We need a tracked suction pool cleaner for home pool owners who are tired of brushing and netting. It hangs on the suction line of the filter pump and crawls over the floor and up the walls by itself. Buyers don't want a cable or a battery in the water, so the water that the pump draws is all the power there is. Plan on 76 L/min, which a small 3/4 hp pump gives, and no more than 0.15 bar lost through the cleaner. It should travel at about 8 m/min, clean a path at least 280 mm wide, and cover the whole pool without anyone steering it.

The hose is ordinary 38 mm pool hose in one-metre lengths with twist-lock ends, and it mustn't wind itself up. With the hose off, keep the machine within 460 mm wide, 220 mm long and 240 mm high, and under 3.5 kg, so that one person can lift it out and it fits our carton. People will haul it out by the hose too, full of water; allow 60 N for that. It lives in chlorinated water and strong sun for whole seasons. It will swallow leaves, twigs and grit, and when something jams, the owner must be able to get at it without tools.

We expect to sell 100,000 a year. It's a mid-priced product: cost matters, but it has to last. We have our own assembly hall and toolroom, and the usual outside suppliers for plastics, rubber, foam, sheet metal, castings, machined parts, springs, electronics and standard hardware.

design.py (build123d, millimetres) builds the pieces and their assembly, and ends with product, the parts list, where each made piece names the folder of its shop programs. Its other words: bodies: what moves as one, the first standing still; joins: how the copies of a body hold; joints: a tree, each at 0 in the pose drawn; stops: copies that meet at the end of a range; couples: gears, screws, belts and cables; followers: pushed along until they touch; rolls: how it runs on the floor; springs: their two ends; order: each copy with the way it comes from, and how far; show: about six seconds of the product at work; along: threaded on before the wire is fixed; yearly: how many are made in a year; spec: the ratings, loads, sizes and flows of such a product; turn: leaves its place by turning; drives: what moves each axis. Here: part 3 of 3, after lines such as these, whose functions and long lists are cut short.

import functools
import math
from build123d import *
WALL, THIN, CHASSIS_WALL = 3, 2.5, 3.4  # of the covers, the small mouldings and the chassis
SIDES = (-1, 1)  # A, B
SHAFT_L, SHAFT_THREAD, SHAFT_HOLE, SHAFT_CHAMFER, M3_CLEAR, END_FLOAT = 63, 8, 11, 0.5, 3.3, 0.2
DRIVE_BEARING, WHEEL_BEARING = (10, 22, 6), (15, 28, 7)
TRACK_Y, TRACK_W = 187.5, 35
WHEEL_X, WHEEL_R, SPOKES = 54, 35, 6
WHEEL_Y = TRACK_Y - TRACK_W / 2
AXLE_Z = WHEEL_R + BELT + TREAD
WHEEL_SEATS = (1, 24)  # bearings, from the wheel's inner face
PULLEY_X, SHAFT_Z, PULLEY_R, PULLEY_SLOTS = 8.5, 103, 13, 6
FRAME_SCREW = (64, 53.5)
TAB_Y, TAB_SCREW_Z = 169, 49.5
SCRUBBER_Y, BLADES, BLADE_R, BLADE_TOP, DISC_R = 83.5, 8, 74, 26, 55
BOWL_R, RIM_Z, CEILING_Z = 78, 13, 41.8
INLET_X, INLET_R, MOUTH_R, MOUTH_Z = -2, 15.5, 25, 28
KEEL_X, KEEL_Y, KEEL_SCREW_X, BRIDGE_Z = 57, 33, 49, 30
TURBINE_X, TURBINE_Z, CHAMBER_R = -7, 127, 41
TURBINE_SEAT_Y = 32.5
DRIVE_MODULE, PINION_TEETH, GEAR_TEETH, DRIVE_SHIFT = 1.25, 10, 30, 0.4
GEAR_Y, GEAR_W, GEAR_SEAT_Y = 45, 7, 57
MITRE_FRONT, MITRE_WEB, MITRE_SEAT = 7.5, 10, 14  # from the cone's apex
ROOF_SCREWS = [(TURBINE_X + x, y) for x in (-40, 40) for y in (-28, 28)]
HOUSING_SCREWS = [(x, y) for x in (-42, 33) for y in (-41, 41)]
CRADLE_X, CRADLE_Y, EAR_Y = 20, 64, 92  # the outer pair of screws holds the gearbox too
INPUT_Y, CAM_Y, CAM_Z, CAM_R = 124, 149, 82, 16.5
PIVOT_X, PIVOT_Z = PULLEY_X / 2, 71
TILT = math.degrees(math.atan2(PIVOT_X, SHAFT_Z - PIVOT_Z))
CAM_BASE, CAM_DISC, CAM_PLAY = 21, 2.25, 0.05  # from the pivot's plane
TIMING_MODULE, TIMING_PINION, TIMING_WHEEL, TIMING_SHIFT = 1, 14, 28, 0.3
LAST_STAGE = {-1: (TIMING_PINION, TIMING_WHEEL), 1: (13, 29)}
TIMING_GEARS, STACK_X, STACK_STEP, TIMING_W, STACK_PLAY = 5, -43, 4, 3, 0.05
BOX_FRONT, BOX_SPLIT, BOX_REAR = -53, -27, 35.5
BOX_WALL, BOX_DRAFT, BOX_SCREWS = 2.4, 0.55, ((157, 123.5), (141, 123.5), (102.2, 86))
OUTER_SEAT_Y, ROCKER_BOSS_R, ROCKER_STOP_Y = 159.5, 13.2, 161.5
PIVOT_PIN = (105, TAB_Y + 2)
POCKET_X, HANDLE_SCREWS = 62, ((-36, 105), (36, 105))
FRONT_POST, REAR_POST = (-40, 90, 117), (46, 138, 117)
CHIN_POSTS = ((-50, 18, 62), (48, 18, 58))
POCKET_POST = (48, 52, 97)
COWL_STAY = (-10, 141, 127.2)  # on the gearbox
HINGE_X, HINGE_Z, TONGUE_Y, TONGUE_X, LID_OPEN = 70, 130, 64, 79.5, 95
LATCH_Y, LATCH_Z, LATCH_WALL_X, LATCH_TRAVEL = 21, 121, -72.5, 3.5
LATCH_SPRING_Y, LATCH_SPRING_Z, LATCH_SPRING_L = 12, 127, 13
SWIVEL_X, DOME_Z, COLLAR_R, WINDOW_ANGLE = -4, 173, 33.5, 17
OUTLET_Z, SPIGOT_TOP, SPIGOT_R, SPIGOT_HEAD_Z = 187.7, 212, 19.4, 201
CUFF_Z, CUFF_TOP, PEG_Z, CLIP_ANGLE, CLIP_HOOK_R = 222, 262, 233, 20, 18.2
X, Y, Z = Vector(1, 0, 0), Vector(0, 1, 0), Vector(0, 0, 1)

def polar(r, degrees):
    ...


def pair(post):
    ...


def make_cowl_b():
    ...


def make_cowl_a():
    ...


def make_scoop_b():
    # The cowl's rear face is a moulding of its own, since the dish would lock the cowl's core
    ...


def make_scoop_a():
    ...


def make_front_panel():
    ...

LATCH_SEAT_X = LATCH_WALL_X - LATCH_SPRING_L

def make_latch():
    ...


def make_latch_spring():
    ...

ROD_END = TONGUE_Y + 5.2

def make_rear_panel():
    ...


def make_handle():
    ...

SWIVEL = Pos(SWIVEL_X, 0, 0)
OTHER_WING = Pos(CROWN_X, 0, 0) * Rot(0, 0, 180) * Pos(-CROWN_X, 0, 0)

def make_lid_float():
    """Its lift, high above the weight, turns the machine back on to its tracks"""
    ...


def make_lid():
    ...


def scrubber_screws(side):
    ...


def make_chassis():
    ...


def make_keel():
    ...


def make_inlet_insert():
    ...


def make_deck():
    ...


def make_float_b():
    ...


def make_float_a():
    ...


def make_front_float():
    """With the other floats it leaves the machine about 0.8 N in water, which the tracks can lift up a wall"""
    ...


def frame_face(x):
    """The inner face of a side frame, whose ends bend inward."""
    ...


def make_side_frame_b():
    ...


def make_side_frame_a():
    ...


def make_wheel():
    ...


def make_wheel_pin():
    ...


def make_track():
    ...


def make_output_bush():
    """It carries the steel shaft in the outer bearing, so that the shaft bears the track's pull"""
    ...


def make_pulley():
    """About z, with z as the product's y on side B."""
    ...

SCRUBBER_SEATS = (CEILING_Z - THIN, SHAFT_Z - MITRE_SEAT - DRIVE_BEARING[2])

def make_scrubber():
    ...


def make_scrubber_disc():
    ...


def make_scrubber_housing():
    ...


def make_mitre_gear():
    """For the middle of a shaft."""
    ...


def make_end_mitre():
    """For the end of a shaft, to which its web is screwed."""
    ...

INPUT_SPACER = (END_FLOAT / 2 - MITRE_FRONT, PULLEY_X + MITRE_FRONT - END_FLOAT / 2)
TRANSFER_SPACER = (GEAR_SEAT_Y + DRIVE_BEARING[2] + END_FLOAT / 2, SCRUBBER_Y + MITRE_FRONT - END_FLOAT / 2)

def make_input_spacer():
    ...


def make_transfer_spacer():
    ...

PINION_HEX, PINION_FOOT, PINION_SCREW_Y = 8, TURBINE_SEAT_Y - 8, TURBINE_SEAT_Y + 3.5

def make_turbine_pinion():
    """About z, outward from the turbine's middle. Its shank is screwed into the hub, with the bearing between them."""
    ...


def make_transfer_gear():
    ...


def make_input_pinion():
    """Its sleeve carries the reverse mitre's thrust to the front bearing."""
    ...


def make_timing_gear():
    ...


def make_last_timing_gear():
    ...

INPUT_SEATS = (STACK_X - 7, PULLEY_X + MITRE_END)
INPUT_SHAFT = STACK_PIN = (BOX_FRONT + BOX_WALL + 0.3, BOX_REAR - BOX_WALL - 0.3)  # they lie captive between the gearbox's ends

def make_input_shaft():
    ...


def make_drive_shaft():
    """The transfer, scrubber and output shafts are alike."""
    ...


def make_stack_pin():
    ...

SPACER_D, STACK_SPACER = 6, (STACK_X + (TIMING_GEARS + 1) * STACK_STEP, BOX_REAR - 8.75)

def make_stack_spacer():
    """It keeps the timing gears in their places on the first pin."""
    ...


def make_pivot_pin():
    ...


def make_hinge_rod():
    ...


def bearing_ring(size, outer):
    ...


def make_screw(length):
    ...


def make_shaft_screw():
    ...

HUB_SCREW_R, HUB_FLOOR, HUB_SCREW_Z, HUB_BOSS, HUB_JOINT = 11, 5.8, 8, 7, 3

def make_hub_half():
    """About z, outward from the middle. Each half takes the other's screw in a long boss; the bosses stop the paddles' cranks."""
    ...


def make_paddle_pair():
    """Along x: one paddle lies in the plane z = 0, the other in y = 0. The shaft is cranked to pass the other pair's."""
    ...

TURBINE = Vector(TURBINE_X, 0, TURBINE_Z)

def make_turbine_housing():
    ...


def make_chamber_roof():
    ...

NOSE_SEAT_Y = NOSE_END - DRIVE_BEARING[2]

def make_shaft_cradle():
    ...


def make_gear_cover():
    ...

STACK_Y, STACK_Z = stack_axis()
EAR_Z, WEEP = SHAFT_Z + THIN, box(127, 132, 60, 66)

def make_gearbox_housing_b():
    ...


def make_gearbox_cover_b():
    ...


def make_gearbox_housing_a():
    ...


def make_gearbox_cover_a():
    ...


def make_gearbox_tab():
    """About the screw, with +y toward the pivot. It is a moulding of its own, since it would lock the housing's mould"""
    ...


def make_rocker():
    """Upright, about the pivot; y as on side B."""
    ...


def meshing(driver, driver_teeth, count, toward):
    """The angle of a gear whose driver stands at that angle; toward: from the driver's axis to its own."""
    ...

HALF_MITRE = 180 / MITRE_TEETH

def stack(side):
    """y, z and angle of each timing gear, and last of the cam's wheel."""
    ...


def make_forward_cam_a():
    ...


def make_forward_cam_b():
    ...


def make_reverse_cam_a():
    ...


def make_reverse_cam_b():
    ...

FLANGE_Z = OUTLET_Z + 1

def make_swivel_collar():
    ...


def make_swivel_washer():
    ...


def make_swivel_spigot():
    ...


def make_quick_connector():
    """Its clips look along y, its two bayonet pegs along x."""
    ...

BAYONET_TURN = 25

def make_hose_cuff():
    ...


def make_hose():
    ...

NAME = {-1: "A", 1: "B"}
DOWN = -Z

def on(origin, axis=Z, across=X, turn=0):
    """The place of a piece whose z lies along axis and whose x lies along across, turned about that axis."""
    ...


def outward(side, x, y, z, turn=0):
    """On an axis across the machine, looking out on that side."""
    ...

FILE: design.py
def lengthwise(x, y, z, turn=0, way=1):
    """On an axis along the machine; turn is about +x, from +y."""
    return on((x, y, z), X * way, Y, turn * way)


PINION_TURN = meshing(0, GEAR_TEETH, PINION_TEETH, math.degrees(math.atan2(SHAFT_Z - TURBINE_Z, TURBINE_X)))
HUB_TURN = min((PINION_TURN - 45 + 12 * k for k in range(-40, 40)), key=lambda a: abs(a - 80))
ROTOR = outward(1, TURBINE_X, 0, TURBINE_Z, HUB_TURN)
OTHER_HALF = Rot(0, 0, 90) * Rot(180, 0, 0)
HUBS = [ROTOR * OTHER_HALF, ROTOR]
PINION_SET = next(60 * k for k in range(6) if abs((HUB_TURN + 45 + 60 * k - PINION_TURN + 18) % 36 - 18) < 1)
PADDLES = [HUBS[0] * Rot(0, 0, 180), HUBS[1]]
SCRUBBER_TURN = {-1: HALF_MITRE, 1: 17 * HALF_MITRE}
OUTPUT_TURN = {-1: 0, 1: 90}
WHEEL_TURN = {-WHEEL_X: 46, WHEEL_X: 41}
HOSE_END = SWIVEL * Rot(0, 0, CLIP_ANGLE)


def bearing_places(side):
    """Each drive bearing's place, with the bodies of its inner and outer ring."""
    n, w = NAME[side], DRIVE_BEARING[2]
    return [(outward(side, TURBINE_X, TURBINE_SEAT_Y, TURBINE_Z), "turbine", "frame"),
            *((outward(side, 0, y, SHAFT_Z), f"transfer {n}", "frame") for y in (GEAR_SEAT_Y, NOSE_SEAT_Y)),
            *((Pos(0, side * SCRUBBER_Y, z), f"scrubber {n}", "frame") for z in SCRUBBER_SEATS),
            *((lengthwise(x, side * INPUT_Y, SHAFT_Z), f"input {n}", "frame") for x in (INPUT_SEATS[0], INPUT_SEATS[1] - w)),
            *((outward(side, PULLEY_X, y, SHAFT_Z), f"pulley {n}", f"rocker {n}") for y in (INPUT_Y + MITRE_SEAT, OUTER_SEAT_Y))]


def mitre_places(side):
    """The scrubber's driver on the transfer shaft, and the reverse and forward gears on the input shaft."""
    return [outward(side, 0, SCRUBBER_Y, SHAFT_Z), lengthwise(0, side * INPUT_Y, SHAFT_Z, HALF_MITRE, -1), lengthwise(PULLEY_X, side * INPUT_Y, SHAFT_Z, HALF_MITRE)]


def end_mitre_places(side):
    """On the transfer, scrubber and output shafts."""
    return [on((0, side * INPUT_Y, SHAFT_Z), Y * -side), on((0, side * SCRUBBER_Y, SHAFT_Z), DOWN, X, -SCRUBBER_TURN[side]), outward(side, PULLEY_X, INPUT_Y, SHAFT_Z, OUTPUT_TURN[side])]


def timing_place(side, k):
    y, z, turn = stack(side)[k]
    return lengthwise(STACK_X + k * STACK_STEP, y, z, turn)


WHEELS = [(side, x) for side in SIDES for x in (-WHEEL_X, WHEEL_X)]
BEARINGS = [b for side in SIDES for b in bearing_places(side)]
WHEEL_BEARINGS = [outward(side, x, WHEEL_Y + y, AXLE_Z) for side, x in WHEELS for y in WHEEL_SEATS]
TIMING = [(side, k) for side in SIDES for k in range(TIMING_GEARS)][:-1]
DRIVE_SHAFTS = [place * Pos(0, 0, MITRE_WEB) for side in SIDES for place in end_mitre_places(side)]
SHAFT_SCREWS = [place * end for place in DRIVE_SHAFTS for end in (Pos(0, 0, -THIN) * Rot(180, 0, 0), Pos(0, 0, SHAFT_L + THIN))]

# Screws by their job: where the head bears, and the way it looks
SCREWS = {
    "keel": [((s * KEEL_SCREW_X, 0, BRIDGE_Z + WALL), Z) for s in SIDES],
    "scrubber": [((x, y, CEILING_Z - THIN), DOWN) for s in SIDES for x, y in scrubber_screws(s)],
    "cradle": [((way * CRADLE_X, s * CRADLE_Y, SHAFT_Z + THIN), Z) for s in SIDES for way in SIDES],
    "housing": [((x, y, TURBINE_Z), Z) for x, y in HOUSING_SCREWS],
    "gearbox": [((BOX_SPLIT - WALL, s * y, z), -X) for s in SIDES for y, z in BOX_SCREWS],
    "frame": [((x, s * (frame_face(x) + 2), FRAME_SCREW[1]), Y * s) for s in SIDES for x in (-FRAME_SCREW[0], FRAME_SCREW[0])],
    "panel": [(p + Z * THIN, Z) for post in (*CHIN_POSTS, POCKET_POST) for p in pair(post)],
    "cowl": [(p + Z * THIN * layers, Z) for post, layers in ((FRONT_POST, 2), (REAR_POST, 1)) for p in pair(post)],
    "handle": [((POCKET_X - WALL, y, z), -X) for y, z in HANDLE_SCREWS],
    "roof": [((x, y, TURBINE_Z), DOWN) for x, y in ROOF_SCREWS],
    "hub": [((place * Pos(*polar(HUB_SCREW_R, 135), HUB_SCREW_Z)).position, Y * s) for s, place in zip(SIDES, HUBS)],
}
SHORT_SCREWS = [*(outward(s, PIVOT_X, TAB_Y + 2, TAB_SCREW_Z) for s in SIDES), *(Pos(p + Z * THIN) for p in pair(COWL_STAY))]
LONG_SCREWS = [*(outward(s, TURBINE_X, PINION_SCREW_Y, TURBINE_Z) for s in SIDES), *(Pos(way * CRADLE_X, s * EAR_Y, EAR_Z + THIN) for s in SIDES for way in SIDES)]
SCREW_PLACES = [Plane(spot, z_dir=way).location for group in SCREWS.values() for spot, way in group]

if __name__ == "__main__":
    track, wheel, wheel_pin, pulley, tab, rocker = make_track(), make_wheel(), make_wheel_pin(), make_pulley(), make_gearbox_tab(), make_rocker()
    scrubber, disc, scrubber_housing, cradle, gear_cover = make_scrubber(), make_scrubber_disc(), make_scrubber_housing(), make_shaft_cradle(), make_gear_cover()
    hub, paddles, pinion, transfer_gear, mitre = make_hub_half(), make_paddle_pair(), make_turbine_pinion(), make_transfer_gear(), make_mitre_gear()
    end_mitre, input_pinion, timing, drive_shaft, input_shaft = make_end_mitre(), make_input_pinion(), make_timing_gear(), make_drive_shaft(), make_input_shaft()
    stack_pin, spacer, pivot_pin, spring = make_stack_pin(), make_stack_spacer(), make_pivot_pin(), make_latch_spring()
    input_spacer, transfer_spacer, bush, lid_float = make_input_spacer(), make_transfer_spacer(), make_output_bush(), make_lid_float()
    inner, outer, wheel_inner, wheel_outer = (bearing_ring(size, ring) for size in (DRIVE_BEARING, WHEEL_BEARING) for ring in (False, True))
    usual_screw, short_screw, long_screw, shaft_screw = make_screw(13), make_screw(9.5), make_screw(19), make_shaft_screw()
    assembly = Compound(children=[
        Pos() * make_chassis(),  # Chassis-1
        Pos() * make_keel(),  # Keel-1
        Pos() * make_inlet_insert(),  # Inlet insert-1
        Pos() * make_deck(),  # Deck-1
        Pos() * make_float_a(),  # Float A-1
        Pos() * make_float_b(),  # Float B-1
        Pos() * make_front_float(),  # Front float-1
        Pos() * make_front_panel(),  # Front panel-1
        Pos() * make_rear_panel(),  # Rear panel-1
        Pos() * make_handle(),  # Handle-1
        Pos() * make_cowl_a(),  # Cowl A-1
        Pos() * make_cowl_b(),  # Cowl B-1
        Pos() * make_scoop_a(),  # Scoop A-1
        Pos() * make_scoop_b(),  # Scoop B-1

        Pos() * make_lid(),  # Lid-1
        *[place * lid_float for place in (OTHER_WING, Pos())],  # Lid float
        Pos() * make_chamber_roof(),  # Chamber roof-1
        outward(1, HINGE_X, -ROD_END, HINGE_Z) * make_hinge_rod(),  # Hinge rod-1
        Pos() * make_latch(),  # Latch-1
        *[lengthwise(LATCH_SEAT_X, s * LATCH_SPRING_Y, LATCH_SPRING_Z) * spring for s in SIDES],  # Latch spring
        SWIVEL * Rot(0, 0, WINDOW_ANGLE) * make_swivel_collar(),  # Swivel collar-1
        SWIVEL * make_swivel_washer(),  # Swivel washer-1
        HOSE_END * make_swivel_spigot(),  # Swivel spigot-1
        HOSE_END * make_quick_connector(),  # Quick connector-1
        HOSE_END * make_hose_cuff(),  # Hose cuff-1
        HOSE_END * make_hose(),  # Hose-1
        Pos() * make_turbine_housing(),  # Turbine housing-1
        *[place * hub for place in HUBS],  # Hub half
        *[place * paddles for place in PADDLES],  # Paddle pair
        *[place * Rot(0, 0, 45 + s * PINION_SET) * pinion for s, place in zip(SIDES, HUBS)],  # Turbine pinion
        *[on((0, 0, SHAFT_Z), Z, X * s) * cradle for s in SIDES],  # Shaft cradle
        *[on((0, 0, SHAFT_Z), Z, X * s) * gear_cover for s in SIDES],  # Gear cover
        *[place * drive_shaft for place in DRIVE_SHAFTS],  # Drive shaft
        *[place * shaft_screw for place in SHAFT_SCREWS],  # Shaft screw
        *[outward(s, 0, GEAR_Y, SHAFT_Z) * transfer_gear for s in SIDES],  # Transfer gear
        *[place * mitre for s in SIDES for place in mitre_places(s)],  # Mitre gear
        *[place * end_mitre for s in SIDES for place in end_mitre_places(s)],  # End mitre
        *[outward(s, 0, TRANSFER_SPACER[0], SHAFT_Z) * transfer_spacer for s in SIDES],  # Transfer spacer
        *[lengthwise(INPUT_SPACER[0], s * INPUT_Y, SHAFT_Z) * input_spacer for s in SIDES],  # Input spacer
        *[on((0, s * SCRUBBER_Y, 0), Z, X * s) * scrubber_housing for s in SIDES],  # Scrubber housing
        *[on((0, s * SCRUBBER_Y, 0), turn=SCRUBBER_TURN[s]) * disc for s in SIDES],  # Scrubber disc
        *[on((0, s * SCRUBBER_Y, 0), turn=SCRUBBER_TURN[s]) * scrubber for s in SIDES],  # Scrubber
        Pos() * make_gearbox_housing_a(),  # Gearbox housing A-1
        Pos() * make_gearbox_housing_b(),  # Gearbox housing B-1
        Pos() * make_gearbox_cover_a(),  # Gearbox cover A-1
        Pos() * make_gearbox_cover_b(),  # Gearbox cover B-1
        *[on((PIVOT_X, s * TAB_Y, TAB_SCREW_Z), Y * s, X * -s) * tab for s in SIDES],  # Gearbox tab
        *[lengthwise(INPUT_SHAFT[0], s * INPUT_Y, SHAFT_Z, HALF_MITRE) * input_shaft for s in SIDES],  # Input shaft
        *[lengthwise(INPUT_SEATS[0] + DRIVE_BEARING[2], s * INPUT_Y, SHAFT_Z, HALF_MITRE) * input_pinion for s in SIDES],  # Input pinion
        *[lengthwise(STACK_PIN[0], s * y, z) * stack_pin for s in SIDES for y, z in ((STACK_Y, STACK_Z), (CAM_Y, CAM_Z))],  # Stack pin
        *[lengthwise(STACK_SPACER[0], s * STACK_Y, STACK_Z) * spacer for s in SIDES],  # Stack spacer
        *[timing_place(s, k) * timing for s, k in TIMING],  # Timing gear
        timing_place(1, TIMING_GEARS - 1) * make_last_timing_gear(),  # Last timing gear-1
        lengthwise(PIVOT_X - CAM_BASE, -CAM_Y, CAM_Z) * make_forward_cam_a(),  # Forward cam A-1
        lengthwise(PIVOT_X - CAM_BASE, CAM_Y, CAM_Z) * make_forward_cam_b(),  # Forward cam B-1
        lengthwise(PIVOT_X + CAM_BASE, -CAM_Y, CAM_Z) * make_reverse_cam_a(),  # Reverse cam A-1
        lengthwise(PIVOT_X + CAM_BASE, CAM_Y, CAM_Z) * make_reverse_cam_b(),  # Reverse cam B-1
        *[outward(s, PIVOT_X, PIVOT_PIN[0], PIVOT_Z) * pivot_pin for s in SIDES],  # Pivot pin
        *[Pos(PIVOT_X, 0, PIVOT_Z) * Rot(0, TILT, 0) * on((0, 0, 0), Z, X * s) * rocker for s in SIDES],  # Rocker
        *[outward(s, PULLEY_X, 0, SHAFT_Z, OUTPUT_TURN[s]) * pulley for s in SIDES],  # Pulley
        *[outward(s, PULLEY_X, OUTER_SEAT_Y + DRIVE_BEARING[2], SHAFT_Z, OUTPUT_TURN[s]) * bush for s in SIDES],  # Output bush
        *[place * inner for place, _, _ in BEARINGS],  # Bearing inner ring
        *[place * outer for place, _, _ in BEARINGS],  # Bearing outer ring
        Pos() * make_side_frame_a(),  # Side frame A-1
        Pos() * make_side_frame_b(),  # Side frame B-1
        *[outward(s, x, WHEEL_Y, AXLE_Z, WHEEL_TURN[x]) * wheel for s, x in WHEELS],  # Wheel
        *[on((x, s * WHEEL_Y, AXLE_Z), Y * s, X * -s) * wheel_pin for s, x in WHEELS],  # Wheel pin
        *[place * wheel_inner for place in WHEEL_BEARINGS],  # Wheel bearing inner ring
        *[place * wheel_outer for place in WHEEL_BEARINGS],  # Wheel bearing outer ring
        *[Pos(0, s * TRACK_Y, 0) * track for s in SIDES],  # Track
        *[place * usual_screw for place in SCREW_PLACES],  # Screw
        *[place * long_screw for place in LONG_SCREWS],  # Long screw
        *[place * short_screw for place in SHORT_SCREWS],  # Short screw
    ])

# ---------------------------------------------------------------- product

BLUE, SILVER, BLACK, AZURE, WHITE = "#17408f plastic", "#b9bcc2 plastic", "#0e1218 plastic", "#1580d0 plastic", "#eeeeea plastic"
ACETAL, STEEL = "acetal (POM)", "stainless steel 316"
MADE = [
    ("ASA", BLUE, "Deck, Front panel, Rear panel, Handle, Lid, Side frame A, Side frame B"),
    ("ASA", SILVER, "Cowl A, Cowl B, Scoop A, Scoop B, Swivel collar, Swivel spigot, Gearbox housing A, Gearbox housing B, Gearbox cover A, Gearbox cover B, Gearbox tab"),
    ("ASA", "#d5d9df plastic", "Wheel"),
    ("ASA", "#1f5cb0 plastic", "Keel, Inlet insert"),
    ("ASA", BLACK, "Chassis"),
    ("ABS", BLACK, "Turbine housing, Chamber roof, Shaft cradle, Gear cover, Scrubber housing"),
    (ACETAL, WHITE, "Paddle pair, Turbine pinion, Transfer gear, Mitre gear, End mitre, Input pinion, Timing gear, Stack spacer, Rocker"),
    (ACETAL, WHITE, "Forward cam A, Forward cam B, Reverse cam A, Reverse cam B, Input spacer, Transfer spacer, Output bush"),
    (ACETAL, BLACK, "Hub half, Pulley, Last timing gear"),
    (ACETAL, BLUE, "Latch"),
    (ACETAL, "#3672b8 plastic", "Wheel pin"),
    (ACETAL, AZURE, "Quick connector"),
    ("HDPE", AZURE, "Hose cuff"),
    ("HDPE", "#8dbbe4 plastic", "Hose"),
    ("HDPE", WHITE, "Swivel washer"),
    (ACETAL, "#8ea0b6 plastic", "Scrubber disc"),
    ("TPU", "#1c50ae plastic", "Scrubber"),
    ("rubber EPDM", "black rubber", "Track"),  # moulded 1% short, in the shape in which it is fitted and not as a round loop
    ("foam", "#55585c plastic", "Float A, Float B, Front float, Lid float"),
    (STEEL, "stainless steel", "Drive shaft, Input shaft, Stack pin, Pivot pin, Hinge rod, Latch spring"),
]
pieces = {name: {"folder": name.lower().replace(" ", "_"), "material": material, "finish": finish} for material, finish, names in MADE for name in names.split(", ")}
pieces["Drive shaft"]["threads"] = [{"male": False, "d": 3, "pitch": 0.5, "from": [0, 0, a], "to": [0, 0, b]} for a, b in ((0, SHAFT_THREAD), (SHAFT_L, SHAFT_L - SHAFT_THREAD))]
pieces["Hose"]["flexible"] = True
for name, size, grams in (("Bearing", DRIVE_BEARING, (0.65, 1.75)), ("Wheel bearing", WHEEL_BEARING, (1.1, 3))):
    for ring, mass in zip(("inner", "outer"), grams):
        pieces[f"{name} {ring} ring"] = {"bought": "open ball bearing {} x {} x {}, acetal races, glass balls".format(*size), "material": ACETAL, "finish": WHITE, "grams": mass}
for name, standard in (("Screw", "TAPPING 3.5x13"), ("Short screw", "TAPPING 3.5x9.5"), ("Long screw", "TAPPING 3.5x19"), ("Shaft screw", "ISO7045 M3x8 with locking patch")):
    pieces[name] = {"bought": standard, "material": STEEL, "finish": "stainless steel"}


def screws(job, side=None):
    first = sum(len(SCREWS[j]) for j in list(SCREWS)[:list(SCREWS).index(job)])
    return [f"Screw-{first + k + 1}" for k, (spot, _) in enumerate(SCREWS[job]) if side is None or Vector(spot).Y * side > 0]


def rings(number, kind="Bearing"):
    return [f"{kind} inner ring-{number}", f"{kind} outer ring-{number}"]


def put(copies, way=None, travel=60):
    return {"put": copies if isinstance(copies, list) else [copies], **({"from": way, "travel": travel} if way else {})}


def group(name, steps, way, travel):
    return [{"group": name, "steps": steps}, put(f"@{name}", way, travel)]


def hinge(name, parent, at, axis, **more):
    return {"name": name, "type": "hinge", "on": parent, "moves": name, "at": at, "axis": axis, **more}


def geared(follower, driver, ratio, *between):
    return {"follows": follower, "drive": driver, "ratio": ratio, "between": between}


bodies = {"frame": ["Chassis-1"], "turbine": [*(f"{n}-{k}" for n in ("Hub half", "Turbine pinion", "Long screw") for k in (1, 2)), *screws("hub")],
          "lid": ["Lid-1", "Lid float-1", "Lid float-2", "Chamber roof-1", "Swivel collar-1", "Swivel washer-1", *screws("roof")],
          "swivel": ["Swivel spigot-1", "Quick connector-1", "Hose cuff-1", "Hose-1"], "latch": ["Latch-1"]}
joints = [hinge("turbine", "frame", TURBINE, Y),
          {"name": "latch", "type": "slide", "on": "frame", "moves": "latch", "at": (LATCH_SEAT_X, 0, LATCH_SPRING_Z), "axis": X, "range": [0, LATCH_TRAVEL]},
          hinge("lid", "frame", (HINGE_X, 0, HINGE_Z), Y, range=[0, LID_OPEN], after={"latch": LATCH_TRAVEL}, holds_by=["Latch-1", "Chamber roof-1"]),
          hinge("swivel", "lid", (SWIVEL_X, 0, FLANGE_Z), Z)]
joins = [["Inlet insert-1", "Keel-1", "snap"], ["Front float-1", "Front panel-1", "press"], ["Latch-1", "Front panel-1", "snap"], ["Hinge rod-1", "Rear panel-1", "snap"], ["Swivel collar-1", "Lid-1", "snap"],
         ["Quick connector-1", "Swivel spigot-1", "snap"], ["Hose-1", "Hose cuff-1", "weld"],
         ["Hose cuff-1", "Quick connector-1", "snap"]]  # a bayonet that is turned over a detent
stops = [{"joint": "latch", "at": at, "between": ["Latch-1", "Front panel-1"]} for at in (0, LATCH_TRAVEL)]
stops += [{"joint": "lid", "at": 0, "between": ["Chamber roof-1", "Turbine housing-1"]}, {"joint": "lid", "at": LID_OPEN, "between": ["Lid-1", "Rear panel-1"]}]
couples, followers, turbine_steps, drive_steps, track_steps, cover_steps = [], [], [], [], [], []

for i, s in enumerate(SIDES, 1):
    n, out = NAME[s], Y * s
    transfer, scrub, feed, cam, rock, drive = (f"{job} {n}" for job in ("transfer", "scrubber", "input", "cam", "rocker", "pulley"))
    to_scrubber, reverse, forward = (f"Mitre gear-{3 * i - 2 + k}" for k in range(3))
    to_gearbox, on_scrubber, output = (f"End mitre-{3 * i - 2 + k}" for k in range(3))
    transfer_shaft, scrubber_shaft, output_shaft = (f"Drive shaft-{3 * i - 2 + k}" for k in range(3))
    transfer_screws, scrubber_ends, output_screws = ([f"Shaft screw-{6 * i - 5 + 2 * k + end}" for end in (0, 1)] for k in range(3))  # at the mitre, and at the far end
    at_turbine, at_gear, at_nose, low, high, front, rear, at_output, at_pulley = (rings(9 * i - 8 + k) for k in range(9))
    gears = [f"Timing gear-{TIMING.index((s, k)) + 1}" if (s, k) in TIMING else "Last timing gear-1" for k in range(TIMING_GEARS)]
    cams, pins = [f"Forward cam {n}-1", f"Reverse cam {n}-1"], [f"Stack pin-{2 * i - 1}", f"Stack pin-{2 * i}"]
    case, cap, side_frame = f"Gearbox housing {n}-1", f"Gearbox cover {n}-1", f"Side frame {n}-1"
    one = lambda piece: f"{piece}-{i}"

    bodies |= {f"paddles {i}": [one("Paddle pair")], transfer: [transfer_shaft, one("Transfer gear"), one("Transfer spacer"), to_scrubber, to_gearbox, *transfer_screws],
               scrub: [scrubber_shaft, one("Scrubber disc"), one("Scrubber"), on_scrubber, *scrubber_ends], feed: [one("Input shaft"), one("Input pinion"), reverse, one("Input spacer"), forward],
               **{f"timing {n}{k + 1}": [gear] for k, gear in enumerate(gears)}, cam: list(cams), rock: [one("Rocker")], drive: [output_shaft, one("Output bush"), one("Pulley"), output, *output_screws]}
    paddle_axis = Plane(PADDLES[i - 1])
    joints += [hinge(f"paddles {i}", "turbine", paddle_axis.origin, paddle_axis.x_dir, range=[-92, 2], holds_by="load"),
               hinge(transfer, "frame", (0, s * GEAR_SEAT_Y, SHAFT_Z), Y), hinge(scrub, "frame", (0, s * SCRUBBER_Y, CEILING_Z), Z), hinge(feed, "frame", (0, s * INPUT_Y, SHAFT_Z), X),
               *(hinge(f"timing {n}{k + 1}", "frame", (STACK_X + k * STACK_STEP, y, z), X) for k, (y, z, _) in enumerate(stack(s)[:-1])),
               hinge(cam, "frame", (PIVOT_X, s * CAM_Y, CAM_Z), X), hinge(rock, "frame", (PIVOT_X, s * CAM_Y, PIVOT_Z), Y, range=[-2 * TILT, 0]),
               hinge(drive, rock, (PULLEY_X, s * OUTER_SEAT_Y, SHAFT_Z), Y)]
    stops += [{"joint": rock, "at": at, "between": [one("Rocker"), wall]} for at, wall in ((0, case), (-2 * TILT, cap))]
    train = [(feed, one("Input pinion")), *((f"timing {n}{k + 1}", gear) for k, gear in enumerate(gears)), (cam, cams[0])]
    couples += [geared(transfer, "turbine", -PINION_TEETH / GEAR_TEETH, one("Transfer gear"), one("Turbine pinion")),
                geared(scrub, transfer, s, on_scrubber, to_scrubber),  # the blades gather from behind, and sweep past the mouth toward the insert
                geared(feed, transfer, -s, reverse, to_gearbox),
                geared(drive, feed, -s, output, forward),  # with the rocker upright it is free, and tilted to the front it meshes with the reverse mitre
                *(geared(b, a, -LAST_STAGE[s][0] / LAST_STAGE[s][1] if b == cam else -TIMING_PINION / TIMING_WHEEL, gear_b, gear_a) for (a, gear_a), (b, gear_b) in zip(train, train[1:]))]
    followers += [{"joint": rock, "between": [one("Rocker"), *cams], "pushed": True}, {"joint": f"paddles {i}", "between": [one("Paddle pair"), "Chamber roof-1", "Turbine housing-1"], "pushed": True}]
    joins += [[one("Scrubber"), one("Scrubber disc"), "snap"], [f"Scoop {n}-1", f"Cowl {n}-1", "snap"], *([a, b, "press"] for a, b in (
        (at_turbine[0], one("Turbine pinion")), (at_gear[0], one("Transfer gear")), (at_nose[0], to_gearbox),
        (low[0], one("Scrubber disc")), (high[0], on_scrubber), (low[1], one("Scrubber housing")), (high[1], one("Scrubber housing")),
        (front[0], one("Input pinion")), (rear[0], forward), (front[1], cap), (rear[1], case),
        (at_output[0], output), (at_pulley[0], one("Output bush")), (at_output[1], one("Rocker")), (at_pulley[1], one("Rocker")),
        cams[::-1], (f"Float {n}-1", "Deck-1"), (one("Lid float"), "Lid-1")))]

    turbine_steps += [*group(f"pinion {n}", [put(one("Turbine pinion")), put(at_turbine, -out, 20)], out, 30), put(one("Long screw"), out, 45)]
    drive_steps += [
        put(one("Shaft cradle"), Z, 70),
        *group(transfer, [put(one("Transfer gear")), put(transfer_shaft, out, 30), put(transfer_screws[1], -out, 20), put(at_gear, out, 70), put(one("Transfer spacer"), out, 55), put(to_scrubber, out, 40),
                          *group(f"nose {n}", [put(to_gearbox), put(at_nose, -out, 20)], out, 20), put(transfer_screws[0], out, 20)], Z, 70),
        put(one("Gear cover"), Z, 60), put(screws("cradle", s), Z, 50),
        *group(scrub, [put(one("Scrubber housing")), put(high, Z, 20), put(low, DOWN, 20),
                       *group(f"spindle {n}", [put(on_scrubber), put(scrubber_shaft, DOWN, 20), put(scrubber_ends[0], Z, 20)], Z, 70)], DOWN, 100),
        put(screws("scrubber", s), DOWN, 50), put(one("Scrubber disc"), DOWN, 50), put(scrubber_ends[1], DOWN, 40), put(one("Scrubber"), DOWN, 30),
        *group(f"gearbox {n}", [
            put(case), put(rear, -X, 70), put(forward, -X, 70),
            *group(rock, [put(one("Rocker")), put(at_output, -out, 30), put(at_pulley, out, 20), put(output, -out, 30), put(cams[0], -X, 50), put(cams[1], X, 20)], -X, 70),
            put(one("Pivot pin"), out, 70), put(output_shaft, out, 50), put(output_screws[0], -out, 45),
            put(one("Output bush"), out, 50), put(one("Pulley"), out, 50), put(output_screws[1], out, 20),
            put(pins, -X, 100), put(one("Stack spacer"), -X, 90), put(one("Input shaft"), -X, 100), put(one("Input spacer"), -X, 80), put(reverse, -X, 70),
            *(put(gear, -X, 50) for gear in gears[::-1]), put(one("Input pinion"), -X, 40), put(front, -X, 20), put(cap, -X, 40), put(screws("gearbox", s), -X, 50)], out, 80),
        put([f"Long screw-{2 * i + k}" for k in (1, 2)], Z, 50), put(side_frame, out, 60), put(screws("frame", s), out, 60), put(one("Gearbox tab"), out, 50), put(one("Short screw"), out, 50)]
    cover_steps += [*group(f"cowl {n}", [put(f"Cowl {n}-1"), put(f"Scoop {n}-1", X, 50)], out, 150), put([*screws("cowl", s), f"Short screw-{2 + i}"], Z, 60)]

    for k in (2 * i - 1, 2 * i):
        x, idler = WHEELS[k - 1][1], f"wheel {n}{k + 2 - 2 * i}"
        inboard, outboard = rings(2 * k - 1, "Wheel bearing"), rings(2 * k, "Wheel bearing")
        bodies[idler] = [f"Wheel-{k}", inboard[1], outboard[1]]
        joints.append(hinge(idler, "frame", (x, s * TRACK_Y, AXLE_Z), Y))
        couples.append({"follows": idler, "drive": drive, "between": [f"Wheel-{k}", one("Pulley")], "belt": one("Track")})
        joins += [[inboard[1], f"Wheel-{k}", "press"], [outboard[1], f"Wheel-{k}", "press"], [inboard[0], side_frame, "press"], [outboard[0], f"Wheel pin-{k}", "press"], [f"Wheel pin-{k}", side_frame, "snap"]]
        track_steps += [*group(idler, [put(f"Wheel-{k}"), put(inboard, -out, 20), put(outboard, out, 20)], out, 50), put(f"Wheel pin-{k}", out, 60)]
    track_steps.append(put(one("Track"), out, 50))

for k, (_, inside, outside) in enumerate(BEARINGS, 1):
    for ring, body in zip(rings(k), (inside, outside)):
        bodies[body].append(ring)

# There are no electrics: the pool's filter pump draws 76 L/min through the inlet, turbine chamber, swivel and hose.
product = {
    "name": "Tracked suction pool cleaner",
    "yearly": 100000,
    "pieces": pieces,
    "bodies": bodies,
    "joins": joins,
    "joints": joints,
    "couples": couples,
    "followers": followers,
    # The motor is the moulded turbine. At 76 L/min it gives the rated torque at 270 rpm, which is 8 m/min, and the peak when it is stalled.
    "drives": [{"joint": "turbine", "by": ["Turbine housing-1", "Hub half-1"], "rated": 0.065, "peak": 0.27, "speed": 1620}],
    "stops": stops,
    "springs": [{"copy": f"Latch spring-{i}", "from": ["latch", (LATCH_SEAT_X, s * LATCH_SPRING_Y, LATCH_SPRING_Z)], "to": ["frame", (LATCH_WALL_X, s * LATCH_SPRING_Y, LATCH_SPRING_Z)]} for i, s in enumerate(SIDES, 1)],
    # The wheels roll on the tracks' floor runs, and each pulley drives its own track
    "rolls": {"along": -X, "wheels": [[f"wheel {NAME[s]}{k}", f"Wheel-{2 * i + k}"] for i, s in enumerate(SIDES) for k in (1, 2)], "driven_by": "wheel A1"},
    "order": [
        put("Chassis-1"), put("Keel-1", DOWN, 40), put(screws("keel"), Z, 50), put("Inlet insert-1", DOWN, 20), put("Deck-1", Z, 40),
        *drive_steps, put(["Float A-1", "Float B-1"], Z, 80),
        *group("front", [put("Front panel-1"), put("Front float-1", X, 60), put(["Latch spring-1", "Latch spring-2"], -X, 40), put("Latch-1", -X, 50)], -X, 80),
        *group("rear", [put("Rear panel-1"), put("Handle-1", X, 50), put(screws("handle"), -X, 40)], X, 80),
        put(screws("panel"), Z, 120), put("Turbine housing-1", Z, 110), put(screws("housing"), Z, 40), *cover_steps, *track_steps,
        *group("rotor", [put("Hub half-2"), put("Paddle pair-2", -Y, 40), put("Paddle pair-1", -Y, 40), put("Hub half-1", -Y, 40),
                         *(put(screws("hub", s), Y * s, 45) for s in SIDES), *turbine_steps], Z, 80),
        {"group": "lid", "steps": [put("Lid-1"), put("Chamber roof-1", DOWN, 80), put(screws("roof"), DOWN, 30), put("Hinge rod-1", Y, 150), put(["Lid float-1", "Lid float-2"], DOWN, 40),
                                   put("Swivel washer-1", Z, 20), put("Swivel spigot-1", Z, 20), put("Swivel collar-1", Z, 50)]},
        # The rod snaps in with the lid ajar; as the lid is shut, its roof pushes the latch's hook aside, which then springs back
        {"put": ["@lid"], "turn": {"at": (HINGE_X, 0, HINGE_Z), "axis": Y, "angle": 30}, "path": [-X * 6.5, Z * 80]},
        put("Quick connector-1", Z, 30),
        {"group": "hose", "steps": [put("Hose cuff-1"), put("Hose-1", Z, 30)]},
        {"put": ["@hose"], "turn": {"at": (SWIVEL_X, 0, 0), "axis": Z, "angle": -BAYONET_TURN}, "from": Z, "travel": 40}],
    "show": [{"move": {"turbine": 2880, "swivel": 180}, "seconds": 4, "steady": True}, {"move": {"latch": LATCH_TRAVEL}, "seconds": 0.5}, {"move": {"lid": LID_OPEN}, "seconds": 1.5}],
    "spec": {"size": [190, 410, None], "grams": 3120,
             # The whole way, which the paddles close but for their gaps; then the ducts below and above them
             "flows": [{"of": "water", "bar": 0.15, "in": (INLET_X, 0, MOUTH_Z + 4), "out": (SWIVEL_X, 0, 425)},
                       {"of": "water", "bar": 0.15, "in": (INLET_X, 0, MOUTH_Z + 4), "out": (INLET_X, 0, 68), "bore": 28},
                       {"of": "water", "bar": 0.15, "in": (SWIVEL_X, 0, OUTLET_Z), "out": (SWIVEL_X, 0, 425), "bore": 28}]},
}
